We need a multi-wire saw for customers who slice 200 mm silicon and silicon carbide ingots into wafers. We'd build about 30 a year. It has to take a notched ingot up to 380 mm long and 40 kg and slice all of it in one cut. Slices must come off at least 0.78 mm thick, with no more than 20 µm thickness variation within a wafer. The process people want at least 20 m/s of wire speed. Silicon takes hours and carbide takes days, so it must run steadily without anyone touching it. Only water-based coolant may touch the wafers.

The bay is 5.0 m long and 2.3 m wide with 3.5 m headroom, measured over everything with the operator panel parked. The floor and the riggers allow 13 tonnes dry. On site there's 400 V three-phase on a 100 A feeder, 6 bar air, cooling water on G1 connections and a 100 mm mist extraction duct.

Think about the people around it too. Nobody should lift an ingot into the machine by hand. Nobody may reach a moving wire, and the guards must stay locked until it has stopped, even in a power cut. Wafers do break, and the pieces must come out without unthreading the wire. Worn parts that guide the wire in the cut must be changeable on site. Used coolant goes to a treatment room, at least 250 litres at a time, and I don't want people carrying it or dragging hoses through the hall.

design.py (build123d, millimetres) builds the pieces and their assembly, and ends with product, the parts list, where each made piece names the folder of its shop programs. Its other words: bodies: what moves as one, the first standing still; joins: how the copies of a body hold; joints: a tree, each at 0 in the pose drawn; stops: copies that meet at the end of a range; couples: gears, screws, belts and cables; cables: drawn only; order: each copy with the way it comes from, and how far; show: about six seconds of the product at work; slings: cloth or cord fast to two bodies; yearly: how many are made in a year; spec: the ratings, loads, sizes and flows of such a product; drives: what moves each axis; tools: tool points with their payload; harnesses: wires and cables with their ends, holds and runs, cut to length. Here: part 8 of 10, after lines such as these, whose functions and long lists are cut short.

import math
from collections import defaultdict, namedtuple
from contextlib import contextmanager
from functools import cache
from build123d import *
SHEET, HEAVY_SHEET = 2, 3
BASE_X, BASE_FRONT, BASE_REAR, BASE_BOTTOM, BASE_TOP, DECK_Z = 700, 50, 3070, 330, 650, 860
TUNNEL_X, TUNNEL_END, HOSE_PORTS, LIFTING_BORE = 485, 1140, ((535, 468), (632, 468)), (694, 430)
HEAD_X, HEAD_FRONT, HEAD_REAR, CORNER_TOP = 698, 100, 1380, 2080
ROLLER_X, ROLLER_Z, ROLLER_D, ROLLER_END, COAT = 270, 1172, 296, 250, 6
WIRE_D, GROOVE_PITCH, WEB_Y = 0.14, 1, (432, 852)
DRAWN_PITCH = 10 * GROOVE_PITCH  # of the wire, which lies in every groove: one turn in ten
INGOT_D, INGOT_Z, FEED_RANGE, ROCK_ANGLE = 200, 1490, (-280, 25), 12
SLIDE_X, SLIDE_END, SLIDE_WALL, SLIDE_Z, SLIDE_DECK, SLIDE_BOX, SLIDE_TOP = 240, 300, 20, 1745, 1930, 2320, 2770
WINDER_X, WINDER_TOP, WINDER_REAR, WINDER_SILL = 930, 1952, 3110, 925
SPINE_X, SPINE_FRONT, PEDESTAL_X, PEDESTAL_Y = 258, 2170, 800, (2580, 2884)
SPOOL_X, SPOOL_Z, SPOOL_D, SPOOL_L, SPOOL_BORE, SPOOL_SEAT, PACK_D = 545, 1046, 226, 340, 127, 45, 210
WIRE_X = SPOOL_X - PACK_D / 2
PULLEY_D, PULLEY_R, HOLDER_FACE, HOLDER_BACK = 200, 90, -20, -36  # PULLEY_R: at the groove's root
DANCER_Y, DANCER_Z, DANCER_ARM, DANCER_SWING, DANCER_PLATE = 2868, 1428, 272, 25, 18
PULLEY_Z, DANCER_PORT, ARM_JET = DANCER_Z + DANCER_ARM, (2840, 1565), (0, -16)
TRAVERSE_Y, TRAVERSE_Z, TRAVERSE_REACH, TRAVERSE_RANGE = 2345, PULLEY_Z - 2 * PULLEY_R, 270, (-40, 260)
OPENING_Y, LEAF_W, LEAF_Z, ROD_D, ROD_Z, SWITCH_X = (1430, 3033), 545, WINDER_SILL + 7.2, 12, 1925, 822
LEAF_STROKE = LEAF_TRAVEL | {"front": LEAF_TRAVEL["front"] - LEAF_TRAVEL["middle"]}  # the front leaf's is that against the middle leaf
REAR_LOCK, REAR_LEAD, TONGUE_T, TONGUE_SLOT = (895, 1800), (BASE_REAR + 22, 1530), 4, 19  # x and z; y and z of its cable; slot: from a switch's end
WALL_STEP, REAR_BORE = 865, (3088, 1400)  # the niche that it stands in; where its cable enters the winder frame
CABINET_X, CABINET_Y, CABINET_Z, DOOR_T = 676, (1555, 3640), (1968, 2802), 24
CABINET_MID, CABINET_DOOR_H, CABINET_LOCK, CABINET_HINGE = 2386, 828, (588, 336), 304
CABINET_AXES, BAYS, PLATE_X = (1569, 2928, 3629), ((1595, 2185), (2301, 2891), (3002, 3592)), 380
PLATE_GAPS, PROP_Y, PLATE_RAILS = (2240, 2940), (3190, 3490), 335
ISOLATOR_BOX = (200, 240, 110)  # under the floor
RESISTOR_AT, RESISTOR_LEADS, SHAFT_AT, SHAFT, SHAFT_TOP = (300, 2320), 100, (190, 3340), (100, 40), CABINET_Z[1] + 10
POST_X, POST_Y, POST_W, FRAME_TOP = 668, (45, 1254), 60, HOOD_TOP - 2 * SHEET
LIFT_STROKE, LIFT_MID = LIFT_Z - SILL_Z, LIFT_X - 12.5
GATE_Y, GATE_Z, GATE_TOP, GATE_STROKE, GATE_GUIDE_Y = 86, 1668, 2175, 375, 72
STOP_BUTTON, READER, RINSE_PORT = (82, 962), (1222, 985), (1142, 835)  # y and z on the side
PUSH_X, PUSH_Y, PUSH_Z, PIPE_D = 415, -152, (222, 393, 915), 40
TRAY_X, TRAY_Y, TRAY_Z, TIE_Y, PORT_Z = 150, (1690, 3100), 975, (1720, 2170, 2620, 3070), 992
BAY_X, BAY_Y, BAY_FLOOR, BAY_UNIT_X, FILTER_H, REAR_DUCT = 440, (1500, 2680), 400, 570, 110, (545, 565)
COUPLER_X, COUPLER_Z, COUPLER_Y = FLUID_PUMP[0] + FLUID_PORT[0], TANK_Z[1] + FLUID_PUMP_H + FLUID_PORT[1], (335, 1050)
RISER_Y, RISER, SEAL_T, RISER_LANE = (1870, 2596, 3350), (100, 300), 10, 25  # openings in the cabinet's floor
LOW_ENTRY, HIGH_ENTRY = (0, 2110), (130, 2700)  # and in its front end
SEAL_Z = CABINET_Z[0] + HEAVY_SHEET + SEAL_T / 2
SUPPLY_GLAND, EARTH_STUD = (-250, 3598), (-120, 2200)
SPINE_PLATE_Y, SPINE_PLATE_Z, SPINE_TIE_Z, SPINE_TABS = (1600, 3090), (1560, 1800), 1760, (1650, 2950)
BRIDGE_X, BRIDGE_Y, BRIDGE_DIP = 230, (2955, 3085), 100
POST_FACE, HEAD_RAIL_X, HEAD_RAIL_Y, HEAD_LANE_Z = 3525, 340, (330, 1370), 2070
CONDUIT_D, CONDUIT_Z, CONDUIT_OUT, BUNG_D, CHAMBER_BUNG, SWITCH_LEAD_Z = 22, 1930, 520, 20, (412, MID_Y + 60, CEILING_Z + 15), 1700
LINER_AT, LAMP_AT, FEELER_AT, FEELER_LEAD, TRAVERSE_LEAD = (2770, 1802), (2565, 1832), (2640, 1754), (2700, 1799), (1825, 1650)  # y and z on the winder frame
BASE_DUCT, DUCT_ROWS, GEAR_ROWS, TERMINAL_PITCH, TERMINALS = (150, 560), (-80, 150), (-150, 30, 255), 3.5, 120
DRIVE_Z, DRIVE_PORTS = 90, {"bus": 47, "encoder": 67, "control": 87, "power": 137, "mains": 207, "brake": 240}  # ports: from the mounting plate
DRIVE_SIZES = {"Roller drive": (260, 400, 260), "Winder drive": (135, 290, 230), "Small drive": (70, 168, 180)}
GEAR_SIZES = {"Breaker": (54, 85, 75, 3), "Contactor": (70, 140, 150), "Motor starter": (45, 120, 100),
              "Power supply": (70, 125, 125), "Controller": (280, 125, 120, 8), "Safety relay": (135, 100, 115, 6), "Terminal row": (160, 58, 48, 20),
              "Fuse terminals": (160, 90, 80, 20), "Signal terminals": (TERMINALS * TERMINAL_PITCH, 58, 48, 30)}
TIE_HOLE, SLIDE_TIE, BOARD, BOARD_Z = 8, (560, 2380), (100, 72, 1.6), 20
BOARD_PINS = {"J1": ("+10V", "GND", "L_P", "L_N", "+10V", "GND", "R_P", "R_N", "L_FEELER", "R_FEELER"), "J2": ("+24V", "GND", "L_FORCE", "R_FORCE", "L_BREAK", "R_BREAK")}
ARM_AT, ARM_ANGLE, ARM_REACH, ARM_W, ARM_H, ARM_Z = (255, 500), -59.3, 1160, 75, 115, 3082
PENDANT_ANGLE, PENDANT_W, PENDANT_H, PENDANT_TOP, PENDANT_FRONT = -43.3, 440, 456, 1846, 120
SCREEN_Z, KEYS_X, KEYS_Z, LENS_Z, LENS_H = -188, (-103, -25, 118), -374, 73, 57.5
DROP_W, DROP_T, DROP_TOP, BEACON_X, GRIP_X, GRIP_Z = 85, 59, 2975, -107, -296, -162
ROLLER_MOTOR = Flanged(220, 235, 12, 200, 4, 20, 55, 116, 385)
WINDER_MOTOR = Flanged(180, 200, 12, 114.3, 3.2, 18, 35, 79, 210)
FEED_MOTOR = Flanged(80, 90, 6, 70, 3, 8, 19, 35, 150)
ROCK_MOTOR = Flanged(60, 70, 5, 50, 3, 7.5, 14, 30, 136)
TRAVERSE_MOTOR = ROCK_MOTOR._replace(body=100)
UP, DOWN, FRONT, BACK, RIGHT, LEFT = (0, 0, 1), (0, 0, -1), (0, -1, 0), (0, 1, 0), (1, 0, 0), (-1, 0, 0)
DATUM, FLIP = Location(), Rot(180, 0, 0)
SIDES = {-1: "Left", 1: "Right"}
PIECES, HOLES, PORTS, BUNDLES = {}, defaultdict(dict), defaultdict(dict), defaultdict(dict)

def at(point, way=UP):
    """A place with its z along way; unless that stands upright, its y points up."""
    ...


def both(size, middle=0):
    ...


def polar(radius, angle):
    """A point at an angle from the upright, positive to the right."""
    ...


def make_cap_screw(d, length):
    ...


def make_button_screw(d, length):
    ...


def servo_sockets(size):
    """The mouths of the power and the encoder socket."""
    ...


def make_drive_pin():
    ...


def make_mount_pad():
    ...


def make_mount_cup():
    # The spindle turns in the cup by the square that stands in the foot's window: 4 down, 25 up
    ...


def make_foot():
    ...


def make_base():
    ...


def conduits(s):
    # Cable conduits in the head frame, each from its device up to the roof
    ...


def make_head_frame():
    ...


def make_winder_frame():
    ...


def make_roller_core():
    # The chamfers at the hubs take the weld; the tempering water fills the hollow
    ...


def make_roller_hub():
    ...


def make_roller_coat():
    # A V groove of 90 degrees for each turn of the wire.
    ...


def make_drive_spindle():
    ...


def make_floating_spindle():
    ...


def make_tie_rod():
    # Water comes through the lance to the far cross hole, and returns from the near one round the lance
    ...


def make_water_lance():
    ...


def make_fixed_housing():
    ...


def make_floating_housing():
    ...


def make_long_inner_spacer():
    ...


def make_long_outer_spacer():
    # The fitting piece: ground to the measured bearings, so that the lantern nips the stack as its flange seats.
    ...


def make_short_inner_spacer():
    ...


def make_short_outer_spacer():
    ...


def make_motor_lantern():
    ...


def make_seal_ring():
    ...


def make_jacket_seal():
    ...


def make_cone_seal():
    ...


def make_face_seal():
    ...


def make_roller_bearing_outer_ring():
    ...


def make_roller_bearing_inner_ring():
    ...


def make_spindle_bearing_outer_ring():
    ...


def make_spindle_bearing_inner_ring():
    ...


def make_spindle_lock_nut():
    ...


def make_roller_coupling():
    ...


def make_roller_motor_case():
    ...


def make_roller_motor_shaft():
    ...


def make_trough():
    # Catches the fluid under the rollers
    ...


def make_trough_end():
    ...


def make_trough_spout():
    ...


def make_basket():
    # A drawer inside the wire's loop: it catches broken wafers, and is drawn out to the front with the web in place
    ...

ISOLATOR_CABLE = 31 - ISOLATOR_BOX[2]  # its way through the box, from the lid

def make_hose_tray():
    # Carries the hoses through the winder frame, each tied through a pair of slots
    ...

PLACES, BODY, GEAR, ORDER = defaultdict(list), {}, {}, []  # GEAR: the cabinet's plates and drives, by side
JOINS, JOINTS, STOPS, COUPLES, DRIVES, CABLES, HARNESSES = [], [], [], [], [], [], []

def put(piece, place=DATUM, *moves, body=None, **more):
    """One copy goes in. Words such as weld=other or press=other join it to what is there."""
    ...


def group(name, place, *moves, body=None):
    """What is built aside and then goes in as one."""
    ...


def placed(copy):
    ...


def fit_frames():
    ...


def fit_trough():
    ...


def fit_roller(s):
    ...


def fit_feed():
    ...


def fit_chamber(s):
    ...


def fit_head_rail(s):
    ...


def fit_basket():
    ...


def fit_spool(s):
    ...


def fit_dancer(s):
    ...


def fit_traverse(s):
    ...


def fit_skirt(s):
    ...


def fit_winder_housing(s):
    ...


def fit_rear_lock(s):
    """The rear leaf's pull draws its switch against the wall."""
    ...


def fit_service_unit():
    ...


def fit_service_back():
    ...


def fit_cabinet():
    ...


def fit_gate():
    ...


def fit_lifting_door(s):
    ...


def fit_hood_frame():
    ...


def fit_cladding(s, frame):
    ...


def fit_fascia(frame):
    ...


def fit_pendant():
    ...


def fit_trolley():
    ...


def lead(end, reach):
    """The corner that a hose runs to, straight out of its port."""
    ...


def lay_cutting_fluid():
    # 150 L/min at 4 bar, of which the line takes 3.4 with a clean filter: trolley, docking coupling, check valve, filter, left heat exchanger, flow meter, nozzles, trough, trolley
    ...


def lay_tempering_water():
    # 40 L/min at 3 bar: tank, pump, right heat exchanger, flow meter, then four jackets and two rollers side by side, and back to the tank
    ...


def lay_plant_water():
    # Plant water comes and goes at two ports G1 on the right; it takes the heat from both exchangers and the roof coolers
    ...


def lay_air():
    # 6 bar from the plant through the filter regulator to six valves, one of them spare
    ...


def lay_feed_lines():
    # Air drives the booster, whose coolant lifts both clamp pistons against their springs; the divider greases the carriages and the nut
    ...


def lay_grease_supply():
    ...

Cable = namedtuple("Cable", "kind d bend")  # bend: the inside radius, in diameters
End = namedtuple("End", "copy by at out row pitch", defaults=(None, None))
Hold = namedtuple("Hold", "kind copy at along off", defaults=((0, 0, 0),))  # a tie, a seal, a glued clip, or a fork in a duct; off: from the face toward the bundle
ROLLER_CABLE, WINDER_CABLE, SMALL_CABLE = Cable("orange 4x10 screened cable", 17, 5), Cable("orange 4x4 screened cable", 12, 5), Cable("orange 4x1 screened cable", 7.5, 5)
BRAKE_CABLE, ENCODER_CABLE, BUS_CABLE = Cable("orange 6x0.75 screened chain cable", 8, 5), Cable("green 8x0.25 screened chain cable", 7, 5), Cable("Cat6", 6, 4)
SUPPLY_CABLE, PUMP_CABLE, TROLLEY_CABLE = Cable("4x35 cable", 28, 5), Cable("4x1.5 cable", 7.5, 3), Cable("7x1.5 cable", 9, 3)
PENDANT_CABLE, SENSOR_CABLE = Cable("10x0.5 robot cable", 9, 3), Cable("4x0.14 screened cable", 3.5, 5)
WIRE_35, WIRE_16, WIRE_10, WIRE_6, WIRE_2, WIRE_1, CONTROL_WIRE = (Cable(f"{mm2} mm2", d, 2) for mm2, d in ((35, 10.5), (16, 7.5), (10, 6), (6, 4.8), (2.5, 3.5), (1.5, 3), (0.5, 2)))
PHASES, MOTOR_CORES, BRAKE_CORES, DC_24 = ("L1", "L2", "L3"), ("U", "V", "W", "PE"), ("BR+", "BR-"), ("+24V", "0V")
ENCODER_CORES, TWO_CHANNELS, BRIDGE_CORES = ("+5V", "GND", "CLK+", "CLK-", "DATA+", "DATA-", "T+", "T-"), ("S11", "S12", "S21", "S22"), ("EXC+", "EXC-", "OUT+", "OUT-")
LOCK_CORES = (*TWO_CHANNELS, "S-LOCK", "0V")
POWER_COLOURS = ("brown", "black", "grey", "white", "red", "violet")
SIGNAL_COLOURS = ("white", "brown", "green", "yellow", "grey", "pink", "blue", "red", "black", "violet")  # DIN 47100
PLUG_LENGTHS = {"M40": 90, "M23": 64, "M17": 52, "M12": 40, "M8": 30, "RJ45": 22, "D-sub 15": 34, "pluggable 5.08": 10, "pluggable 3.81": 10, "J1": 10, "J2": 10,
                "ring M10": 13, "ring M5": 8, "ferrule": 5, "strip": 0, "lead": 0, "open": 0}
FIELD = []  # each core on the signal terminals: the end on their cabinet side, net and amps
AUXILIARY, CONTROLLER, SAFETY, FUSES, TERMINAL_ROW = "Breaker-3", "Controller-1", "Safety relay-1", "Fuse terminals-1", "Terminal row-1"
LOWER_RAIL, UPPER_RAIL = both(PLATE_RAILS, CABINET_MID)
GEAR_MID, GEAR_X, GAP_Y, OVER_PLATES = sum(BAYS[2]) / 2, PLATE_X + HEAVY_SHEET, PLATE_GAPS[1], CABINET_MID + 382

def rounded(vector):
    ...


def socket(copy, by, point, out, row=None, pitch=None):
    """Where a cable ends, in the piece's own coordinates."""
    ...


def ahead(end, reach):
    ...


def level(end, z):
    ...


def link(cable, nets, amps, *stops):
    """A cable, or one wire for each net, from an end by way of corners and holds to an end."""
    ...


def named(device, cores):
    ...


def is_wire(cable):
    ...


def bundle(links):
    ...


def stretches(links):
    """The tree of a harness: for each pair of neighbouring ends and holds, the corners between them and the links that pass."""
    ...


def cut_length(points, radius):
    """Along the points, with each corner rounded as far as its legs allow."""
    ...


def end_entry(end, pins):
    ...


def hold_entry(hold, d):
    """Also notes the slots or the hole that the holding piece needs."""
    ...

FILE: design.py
def harness(name, *links, after=None):
    """Links that share stops are bundled; the harness is laid at this step, or after the copy named."""
    tree, sizes, pins, wires, cables, runs = stretches(links), defaultdict(float), defaultdict(dict), [], [], []
    for pair, (_, passing) in tree.items():
        sizes.update({stop: max(sizes[stop], bundle(passing)) for stop in pair})
    labels = {stop: f"{'end' if isinstance(stop, End) else stop.kind} {k}" for k, stop in enumerate(sizes, 1)}
    for cable, nets, amps, (start, *_, finish) in links:
        cores = []
        for k, net in enumerate(nets):
            single = "black" if cable.d >= WIRE_1.d and net not in DC_24 else "blue"
            colour = "green-yellow" if net.endswith("PE") else single if is_wire(cable) else (POWER_COLOURS if "PE" in nets else SIGNAL_COLOURS)[k]
            cores.append([net, *[str(pins[end].setdefault(net, len(pins[end]) + 1)) for end in (start, finish)], colour, amps * (net != "PE")])
        if is_wire(cable):
            wires += [[net, f"{labels[start]}.{a}", f"{labels[finish]}.{b}", f"{cable.kind} {colour}", load] for net, a, b, colour, load in cores]
        else:
            cables.append({"kind": cable.kind, "d": cable.d, "from": labels[start], "to": labels[finish], **({"cores": cores} if cores else {})})
    ends = {labels[stop]: end_entry(stop, len(pins[stop])) for stop in sizes if isinstance(stop, End)}
    holds = {labels[stop]: hold_entry(stop, d) for stop, d in sizes.items() if isinstance(stop, Hold)}
    for pair, (corners, passing) in tree.items():
        first, last = (ahead(stop, PLUG_LENGTHS.get(stop.by, 2)) if isinstance(stop, End) else holds[labels[stop]]["at"] for stop in pair)
        radius = max((one.cable.bend + 0.5) * one.cable.d for one in passing) + bundle(passing) / 2
        run = {"via": [labels[pair[0]], cut_length([first, *corners, last], radius), *map(list, corners), labels[pair[1]]]}
        moves = len({BODY[stop.copy] for stop in pair if stop.copy}) > 1
        if not corners and all(isinstance(stop, Hold) and stop.kind == "duct" for stop in pair):
            run["in"] = pair[0].copy
        elif not moves and all(is_wire(one.cable) or one.cable.d <= BUS_CABLE.d for one in passing):
            run["dressed"] = True
        if "in" not in run and bundle(passing) > passing[0].cable.d + 1:
            run["cover"] = "braid" if moves else "ties"
        runs.append(run)
    HARNESSES.append({"name": name, "after": after or ORDER[-1]["put"][-1], "ends": ends, "holds": holds, "runs": runs, "wires": wires, "cables": cables})


def panel(s, u, v, height):
    """A point over a switchgear plate, as seen through its door."""
    return (s * (GEAR_X + height), GEAR_MID + s * u, CABINET_MID + v)


def terminal(copy, top, shift=0, pitch=5, height=30, by="ferrule"):
    """Terminals in the top or bottom of a rail device."""
    e = 1 if top else -1
    return socket(copy, by, (shift, e * GEAR_SIZES[placed(copy)[0]][1] / 2, height), (0, e, 0), RIGHT, pitch)


def duct(s, row, y, height=30):
    return Hold("duct", f"Wiring duct-{2 + s + row}", (s * (GEAR_X + height), y, CABINET_MID + DUCT_ROWS[row]), BACK)


def duct_entry(end, row):
    """Where a terminal's wires turn in the duct beside it; also notes the fingers that they pass."""
    piece, origin = placed(duct(1 if end.at[0] > 0 else -1, row, 0).copy)
    place = origin.inverse() * Pos(*end.at)
    BUNDLES[piece][rounded(place.position)] = (place, 0)
    return level(end, CABINET_MID + DUCT_ROWS[row])


def into_duct(end, row, toward, height=30):
    """From a terminal into the duct beside it, and on along that toward a y."""
    x, y, _ = end.at
    return [end, duct_entry(end, row), duct(1 if x > 0 else -1, row, 20 * round((y + math.copysign(36, toward - y)) / 20), height)]


def by_duct(start, finish, row, height=30):
    return [*into_duct(start, row, finish.at[1], height), *reversed(into_duct(finish, row, start.at[1], height))]


def plate_tie(s, bay, y, z, behind=False, along=BACK):
    return Hold("tie", GEAR[s, bay], (s * (PLATE_X if behind else GEAR_X), y, z), along, (-s if behind else s, 0, 0))


def behind_plates(front_z, back_z):
    """From the face of the control plate, through the gap, to the back of the right drives' plates."""
    return [(GEAR_X + 10, GAP_Y + 35, front_z), (PLATE_X - 10, GAP_Y - 25, back_z)]


def over_bridge(y):
    """Across the cabinet from left to right."""
    floor, foot = UPPER_RAIL + 20 + HEAVY_SHEET - BRIDGE_DIP, BRIDGE_X - BRIDGE_DIP - 15
    ties = [Hold("tie", "Cable bridge-1", (x, y, floor), RIGHT, UP) for x in both(60)]
    return [(-BRIDGE_X, y, OVER_PLATES), (-foot, y, floor + 8), *ties, (foot, y, floor + 8), (BRIDGE_X, y, OVER_PLATES)]


def drive_port(s, axis, name, top, by="ferrule"):
    e, drive_copy = 1 if top else -1, GEAR[s, axis]
    return socket(drive_copy, by, (0, e * (DRIVE_SIZES[placed(drive_copy)[0]][1] / 2 - 8), DRIVE_PORTS[name]), (0, e, 0), RIGHT, 8 * (by == "ferrule"))


def hood_seal(entry, x, z):
    return Hold("seal", f"{entry} hood seal-1", (x, CABINET_Y[0] - SEAL_T / 2, z), FRONT)


def floor_seal(x, y):
    return Hold("seal", "Floor seal-1", (x, y, SEAL_Z), DOWN)


def spine_tie(s, y, z=SPINE_TIE_Z, along=DOWN):
    return Hold("tie", "Cable spine-1", (s * HEAVY_SHEET / 2, y, z), along, (s, 0, 0))


def head_tie(s, y, z=HEAD_LANE_Z, inboard=False, along=FRONT):
    return Hold("tie", f"Head cable rail-{1 + (s > 0)}", (s * (HEAD_RAIL_X - HEAVY_SHEET * inboard), y, z), along, (-s if inboard else s, 0, 0))


def post_ties(x, down_to):
    return [Hold("tie", "Cable post-1", (x, POST_FACE, z), DOWN, FRONT) for z in (1820, 1500, 1180, 960, 700) if z >= down_to]


def wire_mains():
    # Isolator, both safety contactors in series, a breaker for each side's drives; the auxiliaries tap off before the contactors
    x, y = SUPPLY_GLAND
    inlet, outlet = (socket("Isolator-1", "lead", (0, e * ISOLATOR_BOX[1] / 2 + rise, ISOLATOR_CABLE), (0, e, 0)) for e, rise in ((-1, 60), (1, 8)))
    jacket, stud = End(None, "strip", (x, y, CABINET_Z[0] + 40), UP), lambda z, way: socket("Earth stud-1", "ring M10", (0, 0, z), way, UP)
    earth, bond = terminal(TERMINAL_ROW, False, -70, 12), stud(12, LEFT)
    sole = CABINET_Z[0] - ISOLATOR_BOX[1]
    plant, gland = End(None, "open", (x, y + 230, sole - 220), FRONT), Hold("seal", "Supply gland-1", (x, y, sole - 20), UP)
    harness("Supply", link(SUPPLY_CABLE, named("plant", (*PHASES, "PE")), 75, plant, ahead(plant, 230), gland, inlet))
    harness("Earth", link(WIRE_16, ["PE"], 0, bond, ahead(bond, 80), (-GEAR_X - 5, 3620, 2170), plate_tie(-1, 2, 3480, 2170), level(earth, 2170), earth))
    contactor = lambda k, top, height=82: terminal(f"Contactor-{k}", top, pitch=22, height=height)
    breakers, auxiliary = [terminal(f"Breaker-{k}", True, pitch=18) for k in (1, 2)], terminal(AUXILIARY, True, pitch=18)
    edge = GEAR_MID + 268
    riser = [level(jacket, 2120), (-GEAR_X - 60, y + 14, 2120), (-GEAR_X - 50, edge + 15, 2190), (-GEAR_X - 14, edge, 2235), *[plate_tie(-1, 2, edge, z, along=UP) for z in (2280, 2610)]]
    loop = lambda a, b, z: (a, level(a, z), level(b, z), b)
    harness("Isolator to contactors", link(SUPPLY_CABLE, (*PHASES, "PE"), 75, outlet, jacket),
            link(WIRE_35, PHASES, 75, jacket, *riser, (-GEAR_X - 14, edge, OVER_PLATES), level(contactor(1, True, 55), OVER_PLATES), contactor(1, True, 55)),
            link(WIRE_35, ["PE"], 0, jacket, level(jacket, 2060), ahead(stud(6, FRONT), 150), stud(6, FRONT)))
    harness("Contactor to auxiliaries", link(WIRE_6, PHASES, 11, *loop(contactor(1, True, 92), auxiliary, OVER_PLATES - 24)))
    harness("Between contactors", link(WIRE_35, named("K1", PHASES), 64, *loop(contactor(1, False), contactor(2, False), CABINET_MID + 130)))
    for s, breaker, height, z in zip(SIDES, breakers, (55, 92), (OVER_PLATES - 12, OVER_PLATES + 12)):  # each from a clamping point of its own
        harness(f"Contactor to {SIDES[s].lower()} breaker", link(WIRE_16, named("K2", PHASES), 32, *loop(contactor(2, True, height), breaker, z)))
    for k, (s, height) in enumerate(zip(SIDES, (12, 28)), 1):
        name, finish, lane, y = f"{SIDES[s]} drives", drive_port(s, "roller", "mains", True), 2660, BRIDGE_Y[0] + 18
        mouth = duct(-1, 1, GEAR_MID - 240, height)
        way = [(mouth.at[0], y, mouth.at[2]), (mouth.at[0], y, OVER_PLATES), *over_bridge(y), (GEAR_X + 20, y, OVER_PLATES), (GEAR_X + 20, y, lane)]
        way = way if s > 0 else [(mouth.at[0], GAP_Y, z) for z in (mouth.at[2], lane)]
        harness(f"{name} mains", link(WIRE_10, named(name.lower(), PHASES), 32, *into_duct(terminal(f"Breaker-{k}", False, pitch=18, height=45), 1, 0, height), mouth, *way,
                                      *[plate_tie(s, 1, y, lane) for y in (2830, 2596, 2362)], (s * (GEAR_X + 8), 2290, lane), (finish.at[0], 2200, lane),
                                      (finish.at[0], 2130, 2730), level(finish, 2730), finish))

def wire_drive_links(s):
    """The roller drive feeds the DC bus of its side; earth, 24 V, safe torque off and the fieldbus go from drive to drive."""
    axes, name = ("spool", "dancer", "roller", "traverse", "slide"), SIDES[s]

    def hops(port, by):
        ends = [drive_port(s, axis, port, True, by) for axis in axes]
        for a, b in zip(ends, ends[1:]):
            if by == "RJ45":  # out and in, side by side
                a, b = (end._replace(at=(end.at[0], end.at[1] + y, end.at[2])) for end, y in zip((a, b), both(9)))
            z = max(a.at[2], b.at[2]) + 65
            yield a, level(a, z), level(b, z), b

    def to_first(start, finish, y):
        across = [(start.at[0], y, OVER_PLATES), *reversed(over_bridge(y)), (finish.at[0], y, OVER_PLATES)]
        return start, level(start, OVER_PLATES), *across * (s < 0), level(finish, OVER_PLATES), finish

    harness(f"{name} DC bus", *[link(WIRE_6, named(name.lower(), ("DC+", "DC-", "PE")), amps, *hop) for hop, amps in zip(hops("power", "ferrule"), (13, 22, 3, 2))])
    chopper, resistor = drive_port(s, "roller", "brake", True), socket("Braking resistor-1", "ferrule", (s * RESISTOR_LEADS, 0, 0), DOWN, BACK, 8)
    (_, y, _), x, z = chopper.at, 46 - PLATE_X, UPPER_RAIL
    aisle = [(x, y, OVER_PLATES), (x, y, z), Hold("tie", "Cabinet rail-2", (40 - PLATE_X, PLATE_GAPS[0], z), BACK, RIGHT), (x, resistor.at[1], z), level(resistor, z)]
    harness(f"{name} braking resistor", link(WIRE_6, named(name.lower(), ("R+", "R-", "PE")), 13, chopper, level(chopper, OVER_PLATES),
                                             *(aisle if s < 0 else [level(resistor, OVER_PLATES)]), resistor))
    earth, finish, y = terminal(TERMINAL_ROW, True, 6 * s - 64, 12), drive_port(s, "roller", "mains", False), BRIDGE_Y[0] + 44
    mouth = duct(-1, 0, GEAR_MID - 240, 30 + 10 * s)
    way = [(mouth.at[0], y, mouth.at[2]), (mouth.at[0] - 30, y, OVER_PLATES), *over_bridge(y), (GEAR_X + 70, y, OVER_PLATES), (GEAR_X + 70, y, 2300)] * (s > 0)
    harness(f"{name} drives earth", link(WIRE_10, ["PE"], 0, *into_duct(earth, 0, 0, 30 + 10 * s), mouth, *way, *[plate_tie(s, 1, y, 2300) for y in (2830, 2362)],
                                         (s * (GEAR_X + 4), 2300, 2300), (finish.at[0], 2150, 2240), level(finish, 2240), finish))
    nets, control = named(f"{name.lower()} drives", (*DC_24, "STO1", "STO2")), list(hops("control", "pluggable 5.08"))
    harness(f"{name} drive control", link(CONTROL_WIRE, nets, 3, *to_first(terminal(SAFETY, True, 20 * s, height=60 + 10 * s), control[0][0], BRIDGE_Y[1] - 38)),
            *[link(CONTROL_WIRE, nets, 3, *hop) for hop in control])
    first = drive_port(s, "spool", "bus", True, "RJ45")
    way = to_first(terminal(CONTROLLER, True, -90, None, 40 + 15 * s, "RJ45"), first._replace(at=(first.at[0], first.at[1] + 9, first.at[2])), BRIDGE_Y[1] - 15)
    for axis, hop in zip(axes, [way, *hops("bus", "RJ45")]):
        harness(f"Fieldbus to {name.lower()} {axis} drive", link(BUS_CABLE, (), 0, *hop))


def wire_servo(name, s, axis, case, size, cable, amps, plugs, way):
    """Power and encoder cable; way gives the stops between drive and motor, for cable k of diameter d."""
    power = (cable, MOTOR_CORES + BRAKE_CORES * (cable == BRAKE_CABLE), amps, "power", "ferrule")
    for k, (kind, cores, load, port_name, by) in enumerate((power, (ENCODER_CABLE, ENCODER_CORES, 0.2, "encoder", "D-sub 15"))):
        start, finish = drive_port(s, axis, port_name, False, by), socket(case, plugs[k], servo_sockets(size)[k], BACK)
        harness(f"{name} {port_name}", link(kind, named(name.lower(), cores), load, start, *way(k, kind.d, start, finish), finish))


def over_rail(s, start, y, d, x):
    """From under a drive, through the plate's notch and over the lower rail, to a corner in the aisle."""
    z, bow = LOWER_RAIL + 20, 15 * (d == ROLLER_CABLE.d)  # the thickest cable rises before it turns down
    return [(start.at[0], y, z + d / 2), Hold("tie", f"Cabinet rail-{2 + s}", (s * (PLATE_X - 20), y, z), RIGHT, UP), (x, y, z + d / 2 + bow)]


def wire_winder_motors(s):
    def down(start, y, d):
        return [*over_rail(s, start, y, d, s * RISER_LANE), floor_seal(s * RISER_LANE, y)]

    beside = lambda d: s * (HEAVY_SHEET + d + 0.4) / 2

    def roller(k, d, start, finish):
        y, z = (1940, 1985)[k], (1495, 1420)[k]
        return [*down(start, y, d), spine_tie(s, y), (s * 45, finish.at[1] + 20, z), level(finish, z)]

    def traverse(k, d, start, finish):
        y, z = (1805, 1775)[k], TRAVERSE_LEAD[1]
        return [*down(start, y, d), spine_tie(s, y), (s * 25, y, z), (s * (TRAY_X - 20), finish.at[1], z), level(finish, z)]

    def dancer(k, d, start, finish):
        y = (2531, 2481)[k]
        return [*down(start, y, d), spine_tie(s, y), (s * 25, y, 1600), ahead(finish, (140, 160)[k])]

    def spool(k, d, start, finish):
        y, z, (_, rear, low) = (2661, 2711)[k], (1700, 1750)[k], finish.at
        return [*down(start, y, d), (beside(d), y, z), spine_tie(s, 2860, z, BACK), (beside(d), rear, z), spine_tie(s, rear, 1585), (beside(d) + s * 50, rear, low)]

    for axis, size, cable, amps, plugs, way in (("roller", ROLLER_MOTOR, ROLLER_CABLE, 37, ("M40", "M23"), roller), ("traverse", TRAVERSE_MOTOR, SMALL_CABLE, 1.4, ("M17", "M12"), traverse),
                                                ("dancer", WINDER_MOTOR, WINDER_CABLE, 17, ("M23", "M23"), dancer), ("spool", WINDER_MOTOR, WINDER_CABLE, 17, ("M23", "M23"), spool)):
        wire_servo(f"{SIDES[s]} {axis}", s, axis, f"{axis.capitalize()} motor case-{1 + (s > 0)}", size, cable, amps, plugs, way)


def wire_slide_motors():
    def feed(k, d, start, finish):
        x, y, z = (40, 10)[k], (1715, 1685)[k], HIGH_ENTRY[1] - 25
        return [(start.at[0], y, 2095), (90 - PLATE_X, y, 2095), (90 - PLATE_X, y, 2200), *[plate_tie(-1, 0, y, v, True, UP) for v in (2350, 2600)], (30 - PLATE_X, y, z - 25), (x, y, z),
                hood_seal("High", x, z), (x, 1460, z), (x, 1460, finish.at[2]), ahead(finish, 120)]

    wire_servo("Feed", -1, "slide", "Feed motor case-1", FEED_MOTOR, BRAKE_CABLE, 2.2, ("M17", "M12"), feed)
    # The rocking motor's cables stand in a loop from the head's rail over the slide's cheek
    x, (y, z), links, deck, before = 125, SLIDE_TIE, [], SLIDE_DECK + SLIDE_WALL, ORDER[-1]["put"][-1]
    put("Deck seal", Pos(Z=deck), 400, (0, -600, 0), body="feed", glue="Feed slide-1")
    fixed, moving = head_tie(1, 380, 2115, True, UP), Hold("tie", "Feed slide-1", (SLIDE_X - 16, y, z), DOWN, LEFT)
    lane, inside = HEAD_RAIL_X - 11, SLIDE_X - 24
    trunk = [hood_seal("Low", x, 2080), (x, 1490, 2080), (lane, 1460, 2030), *[head_tie(1, v, 2030, True) for v in (1310, 1020, 740, 480)], (lane, 380, 2030), fixed,
             (lane, 380, 2530), (inside, y, 2530), moving]
    for k, (cable, cores, amps, port_name, by, plug) in enumerate(((BRAKE_CABLE, MOTOR_CORES + BRAKE_CORES, 1.4, "power", "ferrule", "M17"),
                                                                   (ENCODER_CABLE, ENCODER_CORES, 0.2, "encoder", "D-sub 15", "M12"))):
        start, finish = drive_port(1, "slide", port_name, False, by), socket("Rocking motor case-1", plug, servo_sockets(ROCK_MOTOR)[k], BACK)
        links.append(link(cable, named("rocking", cores), amps, start, *over_rail(1, start, (1715, 1685)[k], cable.d, x), *trunk, (inside, y, z - 100), ahead(finish, 180),
                          Hold("seal", DECK_SEAL, ahead(finish, round(deck + SEAL_T / 2 - finish.at[2])), DOWN), finish))
    harness("Rocking", *links, after=before)


def signal(device, cores, amps, *stops):
    return link(Cable(f"{len(cores)}x{0.34 if len(cores) < 8 else 0.25} cable", 5 if len(cores) <= 4 else 6, 3), named(device, cores), amps, *stops)


def from_terminals(links, lane, tie_y, *trunk):
    """Gives the links the next free signal terminals, and leads them from there along a lane of the plate and the trunk."""
    count = sum(len(one.nets) for one in links)
    outer, inner = (terminal("Signal terminals-1", top, TERMINAL_PITCH * (len(FIELD) + 4 + (count - TERMINALS) / 2), TERMINAL_PITCH, 22, "spring") for top in (False, True))
    FIELD.extend((inner, net, one.amps) for one in links for net in one.nets)
    return [one._replace(stops=(outer, level(outer, lane), plate_tie(1, 2, tie_y, lane), *trunk, *one.stops)) for one in links]


def switch_lead(copy):
    return socket(copy, "spring", (0, -210, 22), FRONT, RIGHT, 2)


def wire_winder_signals(s):
    name, k, y, front, back = SIDES[s].lower(), 1 + (s > 0), RISER_Y[1] + 15 * s, 2168 - 7 * s, 2240 + 15 * s
    lamp, feeler = socket(f"Winder lamp-{k}", "lead", (0, 0, 0), DOWN), socket(f"Wire feeler-{k}", "ring M5", (-12, -45 * s, SHEET), LEFT, UP)
    links = [signal(f"{name} lamp", ("ON", "0V"), 0.35, (0, y, LAMP_AT[1]), ahead(lamp, 140), lamp),
             link(CONTROL_WIRE, [f"{name} wire FEELER"], 0.01, (0, y, 1850), (s * 120, *FEELER_LEAD), (s * (SPINE_X + 8), *FEELER_LEAD), feeler)]
    lock, (bore_y, z) = switch_lead(f"Guard switch-{2 + k}"), REAR_BORE
    clips = [Hold("glue", f"{SIDES[s]} winder wall-1", (s * x, WINDER_REAR - SHEET, z), RIGHT, FRONT) for x in (380, 680)]
    links.append(signal(f"{name} rear switch", LOCK_CORES, 0.4, (0, y, 1850), (s * 70, y + 40, 1820), (s * 70, 2920, 1700), spine_tie(s, 2920, 1600), (s * 70, 2920, 1545),
                        (s * 70, bore_y, 1545), (s * 70, bore_y, z), (s * (SPINE_X + 30), bore_y, z), *clips, (s * 780, REAR_LEAD[0], z), (s * 780, *REAR_LEAD),
                        Hold("seal", f"Cable bung-{4 + k}", (s * (WALL_STEP - SHEET / 2), *REAR_LEAD), RIGHT), level(lock, REAR_LEAD[1]), lock))
    harness(f"{SIDES[s]} winder signals", *from_terminals(links, front, 3046 + 26 * s, *behind_plates(front, back), plate_tie(1, 1, 2830, back, True),
                                                          (PLATE_X - 5, y, back), (0, y, back), floor_seal(0, y)))


def wire_pendant():
    # Two cables pass along the axes of both swivels, and are clamped in the elbow between them
    inside = lambda copy, *point: rounded((placed(copy)[1] * Pos(*point)).position)
    box = lambda *point: inside("Pendant housing-1", *point)
    plug = lambda by, x, z: socket("Touch panel-1", by, (x, z - SCREEN_Z, -52), DOWN, RIGHT)
    (x, y), under, elbow = ARM_AT, FRAME_TOP - 40, socket("Arm elbow-1", "", (-155, 0, 0), RIGHT)
    rail = [Hold("tie", "Cabinet rail-4", (PLATE_X - 40, v, UPPER_RAIL), FRONT, LEFT) for v in (2895, PLATE_GAPS[0])]
    trunk = [*rail, (PLATE_X - 48, 1800, UPPER_RAIL), hood_seal("High", x, UPPER_RAIL), (x, 1470, UPPER_RAIL), (x, 1470, under - 30),
             Hold("tie", "Hood cross rail-2", (x, y + 110, under), FRONT, DOWN), (x, y, under - 10), (x, y, ARM_Z + 10), Hold("seal", elbow.copy, elbow.at, elbow.out),
             ahead(elbow, 155), Hold("seal", "Coupling ring-1", box(0, 0, -45), DOWN)]
    power, data, start = plug("pluggable 3.81", 40, -200), plug("RJ45", -40, -200), terminal(CONTROLLER, True, -50, None, 25, "RJ45")
    cores = named("pendant", DC_24) + named("pendant stop", TWO_CHANNELS) + named("enabling grip", TWO_CHANNELS)
    harness("Pendant", *from_terminals([link(PENDANT_CABLE, cores, 2, ahead(power, 58), power)], 2146, 3050, (GEAR_X + 5, 2980, 2146), (PLATE_X - 60, 2945, 2146),
                                       (PLATE_X - 50, 2945, UPPER_RAIL), *trunk),
            link(BUS_CABLE, (), 0, start, ahead(start, 62), (PLATE_X - 60, *ahead(start, 62)[1:]), (PLATE_X - 50, 3100, UPPER_RAIL), *trunk, ahead(data, 58), data))
    keys = plug("pluggable 3.81", 0, -285)
    buttons = (("pendant stop", "Stop button body-3", 45, TWO_CHANNELS), ("start", "Start button-1", 45, (*DC_24, "IN", "LAMP")), ("override", "Override knob-1", 40, (*DC_24, "A", "B")))
    ends = [socket(copy, by, (0, 0, -length), DOWN, RIGHT, 4) for (_, copy, length, _), by in zip(buttons, ("lead", "spring", "spring"))]
    harness("Pendant keys", *[link(CONTROL_WIRE, named(name, cores), 0.1, keys, ahead(keys, 40), ahead(end, 50), end) for (name, _, _, cores), end in zip(buttons, ends)],
            after=ends[-1].copy)
    for name, cores, z, end in (("beacon", ("0V", "BLUE", "GREEN", "AMBER", "RED", "BUZZER"), -120, socket("Beacon stem-1", "lead", (0, 0, -16), DOWN)),
                                ("enabling grip", TWO_CHANNELS, -285, socket("Grip cord-1", "lead", (BEACON_X, 0, -PENDANT_H), UP))):
        harness(name.capitalize(), signal(name, cores, 0.1, plug("pluggable 3.81", BEACON_X, z), box(BEACON_X, 0, z), end))


def wire_head(s, after):
    # Drawn into the conduits before the doors and the cladding go on
    name, k, pipes = SIDES[s].lower(), 1 + (s > 0), conduits(s)
    ties = lambda to: [head_tie(s, y) for y in (1345, 1275, 1185, 1050, 650, 515, 355) if y >= to]

    def through(device, cores, amps, *rest):
        """Along the rail, and down the device's conduit."""
        x, y, _ = pipes[device].points[-1]
        return signal(f"{name} {device}", cores, amps, *ties(y), (s * (HEAD_RAIL_X + 6), max(y, 290), HEAD_LANE_Z), (x, y, HEAD_LANE_Z), *pipes[device].points[:0:-1], *rest)

    def on_roof(device, number):
        end = switch_lead(f"Guard switch-{number}")
        corner = ahead(end, 50)
        return signal(device, LOCK_CORES, 0.4, *ties(0), (s * (HEAD_RAIL_X + 6), 290, HEAD_LANE_Z), (*corner[:2], HEAD_LANE_Z), corner, end)

    stop, guard = socket(f"Stop button body-{k}", "lead", (0, 0, -45), DOWN), switch_lead(f"Guard switch-{k}")
    x, _, z = pipes["guard switch"].points[0]
    links = [through("stop button", TWO_CHANNELS, 0.1, (pipes["stop button"].points[0][0], *STOP_BUTTON), stop),
             on_roof(f"{name} door switch", 5 + k),
             through("door button", (*DC_24, "IN", "LAMP"), 0.1, socket(f"Door button-{k}", "spring", (0, 0, -20), DOWN, RIGHT, 3)),
             through("guard switch", LOCK_CORES, 0.4, (x, 1430, z), (x, 1430, z - 80), (x + s * 50, 1415, SWITCH_LEAD_Z), (s * SWITCH_X, 1415, SWITCH_LEAD_Z),
                     Hold("seal", f"Cable bung-{2 * k}", (s * SWITCH_X, HEAD_REAR - SHEET + SEAL_T / 2, SWITCH_LEAD_Z), FRONT), level(guard, SWITCH_LEAD_Z), guard)]
    if s > 0:
        links.append(on_roof("gate switch", 5))
    x, y = s * CHAMBER_BUNG[0], CHAMBER_BUNG[1]
    ceiling = [*ties(y), (s * (HEAD_RAIL_X + 6), y, HEAD_LANE_Z), (x, y, HEAD_LANE_Z), Hold("seal", f"Cable bung-{2 * k - 1}", (x, y, CHAMBER_BUNG[2] + SEAL_T / 2), DOWN)]
    force, nozzle = socket(f"Force sensor-{k}", "M8", (0, 20, -30), BACK), socket(f"Nozzle sensor-{k}", "M8", (0, 40, 0), BACK)
    links += [link(SENSOR_CABLE, named(f"{name} force", BRIDGE_CORES), 0.03, *ceiling, (x, y, 1815), level(force, 1815), force),
              link(SENSOR_CABLE, named(f"{name} nozzle", ("I+", "U+", "U-", "I-")), 0.01, *ceiling, (x, y, 1550), ahead(nozzle, 60), nozzle)]
    front, lane, x, y = 2106 - 15 * s, 2162 - 22 * s, s * 60, 1650 - 20 * s
    back = behind_plates(front, lane) + [plate_tie(1, bay, v, lane, True) for bay, v in ((1, 2800), (1, 2392), (0, 2100), (0, 1760))]
    harness(f"{SIDES[s]} head signals", *from_terminals(links, front, 3085 + 10 * s, *back, (PLATE_X - 9, y, lane), (x, y, LOW_ENTRY[1] + 20),
                                                        hood_seal("Low", x, LOW_ENTRY[1] + 20), (x, 1440, LOW_ENTRY[1] + 20), (s * (HEAD_RAIL_X + 9), 1420, HEAD_LANE_Z)))


def to_trolley(x, side_by_side):
    """From the cable post along the base's duct to the back of the docking receptacle."""
    end = socket("Docking receptacle-1", "lead", (side_by_side, -20, -50), DOWN)
    return [*post_ties(x, 0), (x, POST_FACE - 6, 540), (end.at[0], BASE_REAR + 120, 530), (end.at[0], BASE_REAR - 100, 522), (end.at[0], TUNNEL_END + 200, 522), end]


def wire_service_unit():
    x, y, near = RISER_LANE, RISER_Y[2] + 132, POST_FACE - 8
    valves, grease = socket("Valve terminal-1", "M12", (0, 50, 0), DOWN), socket("Grease pump-1", "M12", (80, 30, 115), RIGHT)
    links = [signal("valves", ("0V", *[f"Y{k}" for k in range(1, 7)], "+24V"), 0.5, *post_ties(x, 1800), (x, near, 1740), (-60, 3470, 1740), ahead(valves, 120), valves),
             signal("grease pump", (*DC_24, "RUN", "EMPTY"), 1.3, *post_ties(x, 0), (x, near, 560), (REAR_DUCT[0], BASE_REAR + 120, 540), (REAR_DUCT[0], BAY_Y[1], 532), grease)]
    for k, s in enumerate(SIDES, 1):
        meter, z = socket(f"Flow meter-{k}", "M12", (0, 36, 55), BACK), TRAY_Z + SHEET
        links.append(signal(("fluid meter", "water meter")[k - 1], (*DC_24, "FLOW", "TEMP"), 0.1, *post_ties(x, 1100), (x, near, 1100), (s * 22, 3200, z + 5),
                            *[Hold("tie", "Hose tray-1", (s * 22, v, z), FRONT, UP) for v in reversed(TIE_Y)], (s * 22, 1620, z + 3), (s * 22, 1540, 1100), level(meter, 1100), meter))
    links.append(signal("level", (*DC_24, "OUT"), 0.05, *to_trolley(x, 20)))
    coils, clip = socket("Water battery-1", "M12", (0, 50, 30), BACK), Hold("glue", "Cabinet floor-1", (400, 3450, CABINET_Z[0]), RIGHT, DOWN)
    links.append(signal("cooling valves", ("0V", "Y1", "Y2"), 0.7, *post_ties(x, 1800), (x, near, 1765), (130, 3490, 1765), (300, 3450, 1960), clip, level(coils, 1950), coils))
    harness("Service signals", *from_terminals(links, 2120, 3555, (GEAR_X + 8, 3615, 2120), (x, 3615, 2120), (x, y, 2120), floor_seal(x, y)))
    water, trolley = terminal(TERMINAL_ROW, False, -6, 6), terminal(TERMINAL_ROW, False, 36, 6)
    down = [plate_tie(-1, 2, 3440, 2146), plate_tie(-1, 2, 3500, 2146), (-GEAR_X - 9, 3615, 2146), (-x, 3580, 2146), (-x, y, 2146), floor_seal(-x, y)]
    gland = socket("Water pump case-1", "lead", (-92, 0, 195), DOWN)
    harness("Pumps", link(PUMP_CABLE, named("water pump", MOTOR_CORES), PUMP_AMPS["water pump"], water, level(water, 2146), *down, *post_ties(-x, 1100), (-x, near, 1080), (-200, 3490, 940),
                          (-285, 3510, 915), (-285, 3630, 915), (gland.at[0], 3630, 965), level(gland, 965), gland),
            link(TROLLEY_CABLE, TROLLEY_CORES, PUMP_AMPS["fluid pump"], trolley, level(trolley, 2146), *down, *to_trolley(-x, -12)))


PUMP_AMPS = {"water pump": 1.4, "fluid pump": 4.6, "drain pump": 1.8}
TROLLEY_CORES = named("fluid pump", MOTOR_CORES[:3]) + named("drain pump", MOTOR_CORES)


def wire_trolley():
    # The trolley plugs itself in as it docks; away from the machine it is fed through the two connectors on its junction box
    box = lambda x: socket("Junction box-1", "lead", (x, 0, 0), DOWN)
    dock = lambda x: socket("Docking connector-1", "spring", (0, x, -25), DOWN, RIGHT, 4)
    top = COUPLER_Z + PIPE_D / 2
    trunk = [(COUPLER_X, 820, top + 8), *[Hold("tie", "Supply pipe-1", (COUPLER_X, y, top), FRONT, UP) for y in (740, 500)], (COUPLER_X, 420, top + 8), (10, 380, 540)]
    way = lambda start, end: (start, ahead(start, 70), *trunk, ahead(end, 110), end)
    harness("Trolley supply", link(TROLLEY_CABLE, TROLLEY_CORES, PUMP_AMPS["fluid pump"], *way(dock(10), box(18))), signal("level", (*DC_24, "OUT"), 0.05, *way(dock(-10), box(0))))
    for name, start, end in (("fluid pump", box(-18), socket("Fluid pump case-1", "lead", (48, 100, -130), RIGHT)), ("drain pump", box(38), socket("Drain pump case-1", "lead", (-74, 0, 130), LEFT))):
        harness(name.capitalize(), link(PUMP_CABLE, named(name, MOTOR_CORES), PUMP_AMPS[name], start, ahead(start, 70), ahead(end, 45), end))
    start, end = box(-38), socket("Level sensor-1", "lead", (0, 17, 60), BACK)
    harness("Level", signal("level", (*DC_24, "OUT"), 0.05, start, ahead(start, 128), (-130, 20, 592), (-240, 20, 592), (-300, 20, 470), ahead(end, 58), end))


def wire_auxiliaries():
    # 400 V behind the auxiliary breaker: three starters, the 24 V supply and both roof coolers
    start, nets, mouth = terminal(AUXILIARY, False, pitch=18), named("auxiliary", PHASES), duct(-1, 1, GEAR_MID - 240, 48)
    feeds = [terminal(f"Motor starter-{k}", True, pitch=12, height=48) for k in (1, 2, 3)] + [terminal("Power supply-1", True, pitch=12, height=60)]
    rear, front = (socket(f"Roof cooler-{k}", "spring", (x, y, 0), DOWN, RIGHT, 5) for k, x, y in ((2, -120, -190), (1, 0, 200)))
    leave = [mouth, (mouth.at[0], 3020, mouth.at[2])]
    coolers = [[*leave, level(rear, 2600), rear], [*leave, (-480, 2940, 2620), (-GEAR_X - 5, 2880, 2685), *[plate_tie(-1, 1, y, 2685) for y in (2790, 2402)], level(front, 2700), front]]
    earth = lambda k: [*into_duct(terminal(TERMINAL_ROW, True, 6 * k - 44), 0, GEAR_MID + 200, 48), panel(-1, -130, DUCT_ROWS[0], 48), panel(-1, -130, DUCT_ROWS[0], 75),
                       panel(-1, -190, DUCT_ROWS[1] - 30, 75), panel(-1, -190, DUCT_ROWS[1], 48), duct(-1, 1, 3460, 48)]
    harness("Auxiliary mains", *[link(WIRE_1, nets, amps, *by_duct(start, feed, 1, 48)) for feed, amps in zip(feeds, (*PUMP_AMPS.values(), 2))],
            *[link(WIRE_1, nets[k:k + 2], 0.5, *into_duct(start, 1, 0, 48), *way) for k, way in enumerate(coolers)],
            *[link(WIRE_1, ["PE"], 0, *earth(k), *way) for k, way in enumerate([*coolers, into_duct(feeds[3], 1, GEAR_MID, 48)[::-1]])])
    for k, (pump, u) in enumerate((("water pump", -9), ("fluid pump", 24), ("drain pump", 42)), 1):
        starter, end = terminal(f"Motor starter-{k}", False, pitch=12), terminal(TERMINAL_ROW, True, u, 6)
        harness(f"Starter of {pump}", link(WIRE_1, named(pump, MOTOR_CORES[:3]), PUMP_AMPS[pump], starter, duct_entry(starter, 0), duct_entry(end, 0), end))
    # 0 V is earthed at the supply; a wire feeler's current returns this way
    minus, end = terminal("Power supply-1", False, height=10), terminal(TERMINAL_ROW, True, -26, height=10)
    harness("0 V to earth", link(WIRE_2, ["0V>PE"], 0, minus, duct_entry(minus, 0), duct_entry(end, 0), end))


def wire_control():
    # 24 V and the coils' wires cross from the power side to the control side
    y = BRIDGE_Y[0] + 68
    left, right = (duct(s, 1, GEAR_MID - 240, 12 if s > 0 else 40) for s in SIDES)
    across = [left, (left.at[0], y, left.at[2]), (left.at[0], y, OVER_PLATES), *over_bridge(y), (right.at[0] + 10, y, OVER_PLATES), (right.at[0], y, right.at[2]), right]
    cross = lambda start, finish: (*into_duct(start, 1, 0, 40), *across, *reversed(into_duct(finish, 1, 0, 12)))
    harness("24 V and coils", link(WIRE_2, DC_24, 14, *cross(terminal("Power supply-1", True, pitch=8), terminal(FUSES, True, -65, 8))),
            *[link(CONTROL_WIRE, named(f"K{k}", ("A1", "A2", "21", "22")), 0.2, *cross(terminal(f"Contactor-{k}", False, height=62), terminal(SAFETY, False, height=15))) for k in (1, 2)],
            *[link(CONTROL_WIRE, named(f"starter {k}", ("A1", "A2")), 0.1, *cross(terminal(f"Motor starter-{k}", True, height=25), terminal(CONTROLLER, False, -90, height=15))) for k in (1, 2, 3)])
    # From the signal terminals on: supplies to the fuses, safety channels to the safety relay, bridges and feelers to the board, the rest to the controller
    sensors, outputs = (socket("Sensor board-1", ref, (0, e * BOARD[1] / 2, 6), (0, e, 0)) for ref, e in zip(BOARD_PINS, both(1)))
    upward = [duct(1, 0, 3320), *[panel(1, 50, v, height) for v, height in zip(sorted(DUCT_ROWS * 2), (30, 85, 85, 30))], duct(1, 1, 3320)]
    safety, inputs, fused = terminal(SAFETY, False, pitch=2.5, height=45, by="spring"), terminal(CONTROLLER, False, 40, 3.5, 45, "spring"), terminal(FUSES, False, pitch=4, by="spring")
    to_board = named("left force", BRIDGE_CORES) + named("right force", BRIDGE_CORES) + ["left wire FEELER", "right wire FEELER"]
    links, field = [], {net: (end, amps) for end, net, amps in FIELD}
    for net, pin in zip(to_board, BOARD_PINS["J1"]):
        end, amps = field.pop(net)
        links.append(link(CONTROL_WIRE, [f"{net}>{pin}"], amps, *into_duct(end, 0, 3320), *reversed(into_duct(sensors, 0, 0))))
    for net, (end, amps) in field.items():
        core = net.split()[-1]
        way = into_duct(fused, 0, 3320) if core in DC_24 else [*into_duct(safety if core.startswith("S") else inputs, 1, 3320), *reversed(upward)]
        links.append(link(CONTROL_WIRE, [net], amps, *into_duct(end, 0, 3320), *reversed(way)))
    supply = terminal(FUSES, True, 20, by="spring")
    links += [link(CONTROL_WIRE, [f"{net}>{pin}" for net, pin in zip(named("board", DC_24), BOARD_PINS["J2"])], 0.1, *by_duct(supply, outputs, 1)),
              link(CONTROL_WIRE, BOARD_PINS["J2"][2:], 0.01, *into_duct(inputs, 1, 3320), *reversed(into_duct(outputs, 1, 0))),
              link(CONTROL_WIRE, named("safety relay", DC_24), 4, *by_duct(supply, terminal(SAFETY, False, 30, height=70), 1)),
              link(CONTROL_WIRE, named("controller", DC_24), 3, *by_duct(supply, terminal(CONTROLLER, False, 125, height=70), 1))]
    harness("Control wiring", *links)


# ---------------------------------------------------------------- work, wire and show
def load_ingot():
    with group("work", DATUM, (0, -950, 0), body="rock"):
        beam = put("Ingot beam", DATUM, -10, glue=put("Mounting plate"))
        put("Ingot", at((0, WEB_Y[0], INGOT_Z), BACK), (0, 0, -20), glue=beam)


def thread_wire():
    """From the left spool round both rollers to the right spool."""
    def wrap(body, centre, radius, toward, start, end):
        """Round a wheel, in degrees from its top toward a level way."""
        hand = 1 if end > start else -1
        spoke = lambda angle: Vector(toward) * polar(1, angle)[0] + Vector(UP) * polar(1, angle)[1]
        return [(body, Vector(centre) + spoke(angle) * radius, spoke(angle + 90 * hand)) for angle in range(start, end + hand, 45 * hand)]

    def lead(s):
        traverse, dancer, x = f"{SIDES[s].lower()} traverse", f"{SIDES[s].lower()} dancer", s * WIRE_X
        return [(traverse, Vector(x, TRAVERSE_Y - PULLEY_R, SPOOL_Z), Vector(UP)), *wrap(traverse, (x, TRAVERSE_Y, TRAVERSE_Z), PULLEY_R, BACK, -90, 0),
                *wrap(dancer, (x, DANCER_Y, PULLEY_Z), PULLEY_R, BACK, 180, 0), *wrap("frame", (x, WEB_Y[s > 0] + PULLEY_R, PULLEY_Z), PULLEY_R, FRONT, 0, 90)]

    r, step, web = ROLLER_D / 2 + WIRE_D, DRAWN_PITCH, []
    for y in range(*WEB_Y, step):
        web += wrap("frame", (-ROLLER_X, y, ROLLER_Z), r, LEFT, 0, 180) + wrap("frame", (ROLLER_X, y + step, ROLLER_Z), r, RIGHT, 180, 0)
    run = lead(-1) + web[2:-2] + [(body, point, -way) for body, point, way in reversed(lead(1))]
    CABLES.append({"d": WIRE_D, "finish": "bright steel", "through": [[body, list(point), list(way)] for body, point, way in run]})


def cutting(wire, feed, rock, seconds):
    turn = lambda radius: round(math.degrees(wire / radius))
    moves = {"roller": -turn(ROLLER_D / 2), "spool": turn(PACK_D / 2), "traverse pulley": turn(PULLEY_R), "dancer pulley": -turn(PULLEY_R),
             "sensing pulley": -turn(PULLEY_R), "traverse": wire / 10, "dancer": rock}
    return {"move": {"feed": feed, "rock": rock, **{f"{hand.lower()} {name}": value for hand in SIDES.values() for name, value in moves.items()}}, "seconds": seconds}


def guards(shut, seconds):
    strokes = {"lifting door": LIFT_STROKE, "front leaf": LEAF_STROKE["front"], "middle leaf": LEAF_STROKE["middle"]}
    doors = {f"{SIDES[s].lower()} {door}": stroke * ((s > 0) - shut) for s in SIDES for door, stroke in strokes.items()}
    return {"move": {"gate": -GATE_STROKE * shut, **doors}, "seconds": seconds}


BASE, HEAD, SPINE, DECK_SEAL = "Base-1", "Head frame-1", "Winder frame-1", "Deck seal-1"
fit_frames()
fit_trough()
fit_basket()
for hand in SIDES:
    fit_roller(hand)
fit_feed()
lay_feed_lines()
for hand in SIDES:
    fit_chamber(hand)
    fit_head_rail(hand)
    fit_spool(hand)
    fit_dancer(hand)
    fit_traverse(hand)
    fit_skirt(hand)
    fit_winder_housing(hand)
for hand in SIDES:
    fit_rear_lock(hand)
fit_service_unit()
lay_cutting_fluid()
lay_tempering_water()
lay_air()
lay_grease_supply()
fit_cabinet()
lay_plant_water()
wire_mains()
for hand in SIDES:
    wire_drive_links(hand)
    wire_winder_motors(hand)
    wire_winder_signals(hand)
wire_slide_motors()
wire_auxiliaries()
CABINET_FITTED = ORDER[-1]["put"][-1]
fit_gate()
for hand in SIDES:
    fit_lifting_door(hand)
HOOD_FRAME = fit_hood_frame()
for hand in SIDES:
    fit_cladding(hand, HOOD_FRAME[hand])
fit_fascia(HOOD_FRAME)
fit_pendant()
wire_pendant()
for hand in SIDES:
    wire_head(hand, CABINET_FITTED)
fit_trolley()
wire_trolley()
wire_service_unit()
wire_control()
fit_service_back()
thread_wire()
load_ingot()

if __name__ == "__main__":
    assembly = Compound(children=[
        *[place * make_base() for place in PLACES["Base"]],  # Base
        *[place * make_foot() for place in PLACES["Foot"]],  # Foot
        *[place * make_mount_cup() for place in PLACES["Mount cup"]],  # Mount cup
        *[place * make_mount_pad() for place in PLACES["Mount pad"]],  # Mount pad
        *[place * make_cap_screw(16, 50) for place in PLACES["Cap screw M16x50"]],  # Cap screw M16x50
        *[place * make_head_frame() for place in PLACES["Head frame"]],  # Head frame
        *[place * make_cap_screw(20, 140) for place in PLACES["Cap screw M20x140"]],  # Cap screw M20x140
        *[place * make_winder_frame() for place in PLACES["Winder frame"]],  # Winder frame
        *[place * make_hose_tray() for place in PLACES["Hose tray"]],  # Hose tray
        *[place * make_button_screw(6, 10) for place in PLACES["Button screw M6x10"]],  # Button screw M6x10
        *[place * make_trough() for place in PLACES["Trough"]],  # Trough
        *[place * make_trough_spout() for place in PLACES["Trough spout"]],  # Trough spout
        *[place * make_trough_end() for place in PLACES["Trough end"]],  # Trough end
        *[place * make_cap_screw(6, 30) for place in PLACES["Cap screw M6x30"]],  # Cap screw M6x30
        *[place * make_basket() for place in PLACES["Basket"]],  # Basket
        *[place * make_fixed_housing() for place in PLACES["Fixed housing"]],  # Fixed housing
        *[place * make_jacket_seal() for place in PLACES["Jacket seal"]],  # Jacket seal
        *[place * make_drive_spindle() for place in PLACES["Drive spindle"]],  # Drive spindle
        *[place * make_cone_seal() for place in PLACES["Cone seal"]],  # Cone seal
        *[place * make_drive_pin() for place in PLACES["Drive pin"]],  # Drive pin
        *[place * make_roller_bearing_outer_ring() for place in PLACES["Roller bearing outer ring"]],  # Roller bearing outer ring
        *[place * make_roller_bearing_inner_ring() for place in PLACES["Roller bearing inner ring"]],  # Roller bearing inner ring

        *[place * make_long_inner_spacer() for place in PLACES["Long inner spacer"]],  # Long inner spacer
        *[place * make_long_outer_spacer() for place in PLACES["Long outer spacer"]],  # Long outer spacer
        *[place * make_spindle_bearing_outer_ring() for place in PLACES["Spindle bearing outer ring"]],  # Spindle bearing outer ring
        *[place * make_spindle_bearing_inner_ring() for place in PLACES["Spindle bearing inner ring"]],  # Spindle bearing inner ring
        *[place * make_spindle_lock_nut() for place in PLACES["Spindle lock nut"]],  # Spindle lock nut
        *[place * make_roller_coupling() for place in PLACES["Roller coupling"]],  # Roller coupling
        *[place * make_motor_lantern() for place in PLACES["Motor lantern"]],  # Motor lantern
        *[place * make_cap_screw(10, 35) for place in PLACES["Cap screw M10x35"]],  # Cap screw M10x35
        *[place * make_cap_screw(12, 50) for place in PLACES["Cap screw M12x50"]],  # Cap screw M12x50
        *[place * make_roller_motor_case() for place in PLACES["Roller motor case"]],  # Roller motor case
        *[place * make_roller_motor_shaft() for place in PLACES["Roller motor shaft"]],  # Roller motor shaft
        *[place * make_cap_screw(12, 30) for place in PLACES["Cap screw M12x30"]],  # Cap screw M12x30
        *[place * make_cap_screw(12, 35) for place in PLACES["Cap screw M12x35"]],  # Cap screw M12x35
        *[place * make_seal_ring() for place in PLACES["Seal ring"]],  # Seal ring
        *[place * make_cap_screw(8, 25) for place in PLACES["Cap screw M8x25"]],  # Cap screw M8x25
        *[place * make_roller_core() for place in PLACES["Roller core"]],  # Roller core
        *[place * make_roller_hub() for place in PLACES["Roller hub"]],  # Roller hub
        *[place * make_roller_coat() for place in PLACES["Roller coat"]],  # Roller coat
        *[place * make_floating_housing() for place in PLACES["Floating housing"]],  # Floating housing
        *[place * make_floating_spindle() for place in PLACES["Floating spindle"]],  # Floating spindle
        *[place * make_short_inner_spacer() for place in PLACES["Short inner spacer"]],  # Short inner spacer
        *[place * make_short_outer_spacer() for place in PLACES["Short outer spacer"]],  # Short outer spacer
        *[place * make_face_seal() for place in PLACES["Face seal"]],  # Face seal
        *[place * make_tie_rod() for place in PLACES["Tie rod"]],  # Tie rod
        *[place * make_water_lance() for place in PLACES["Water lance"]],  # Water lance
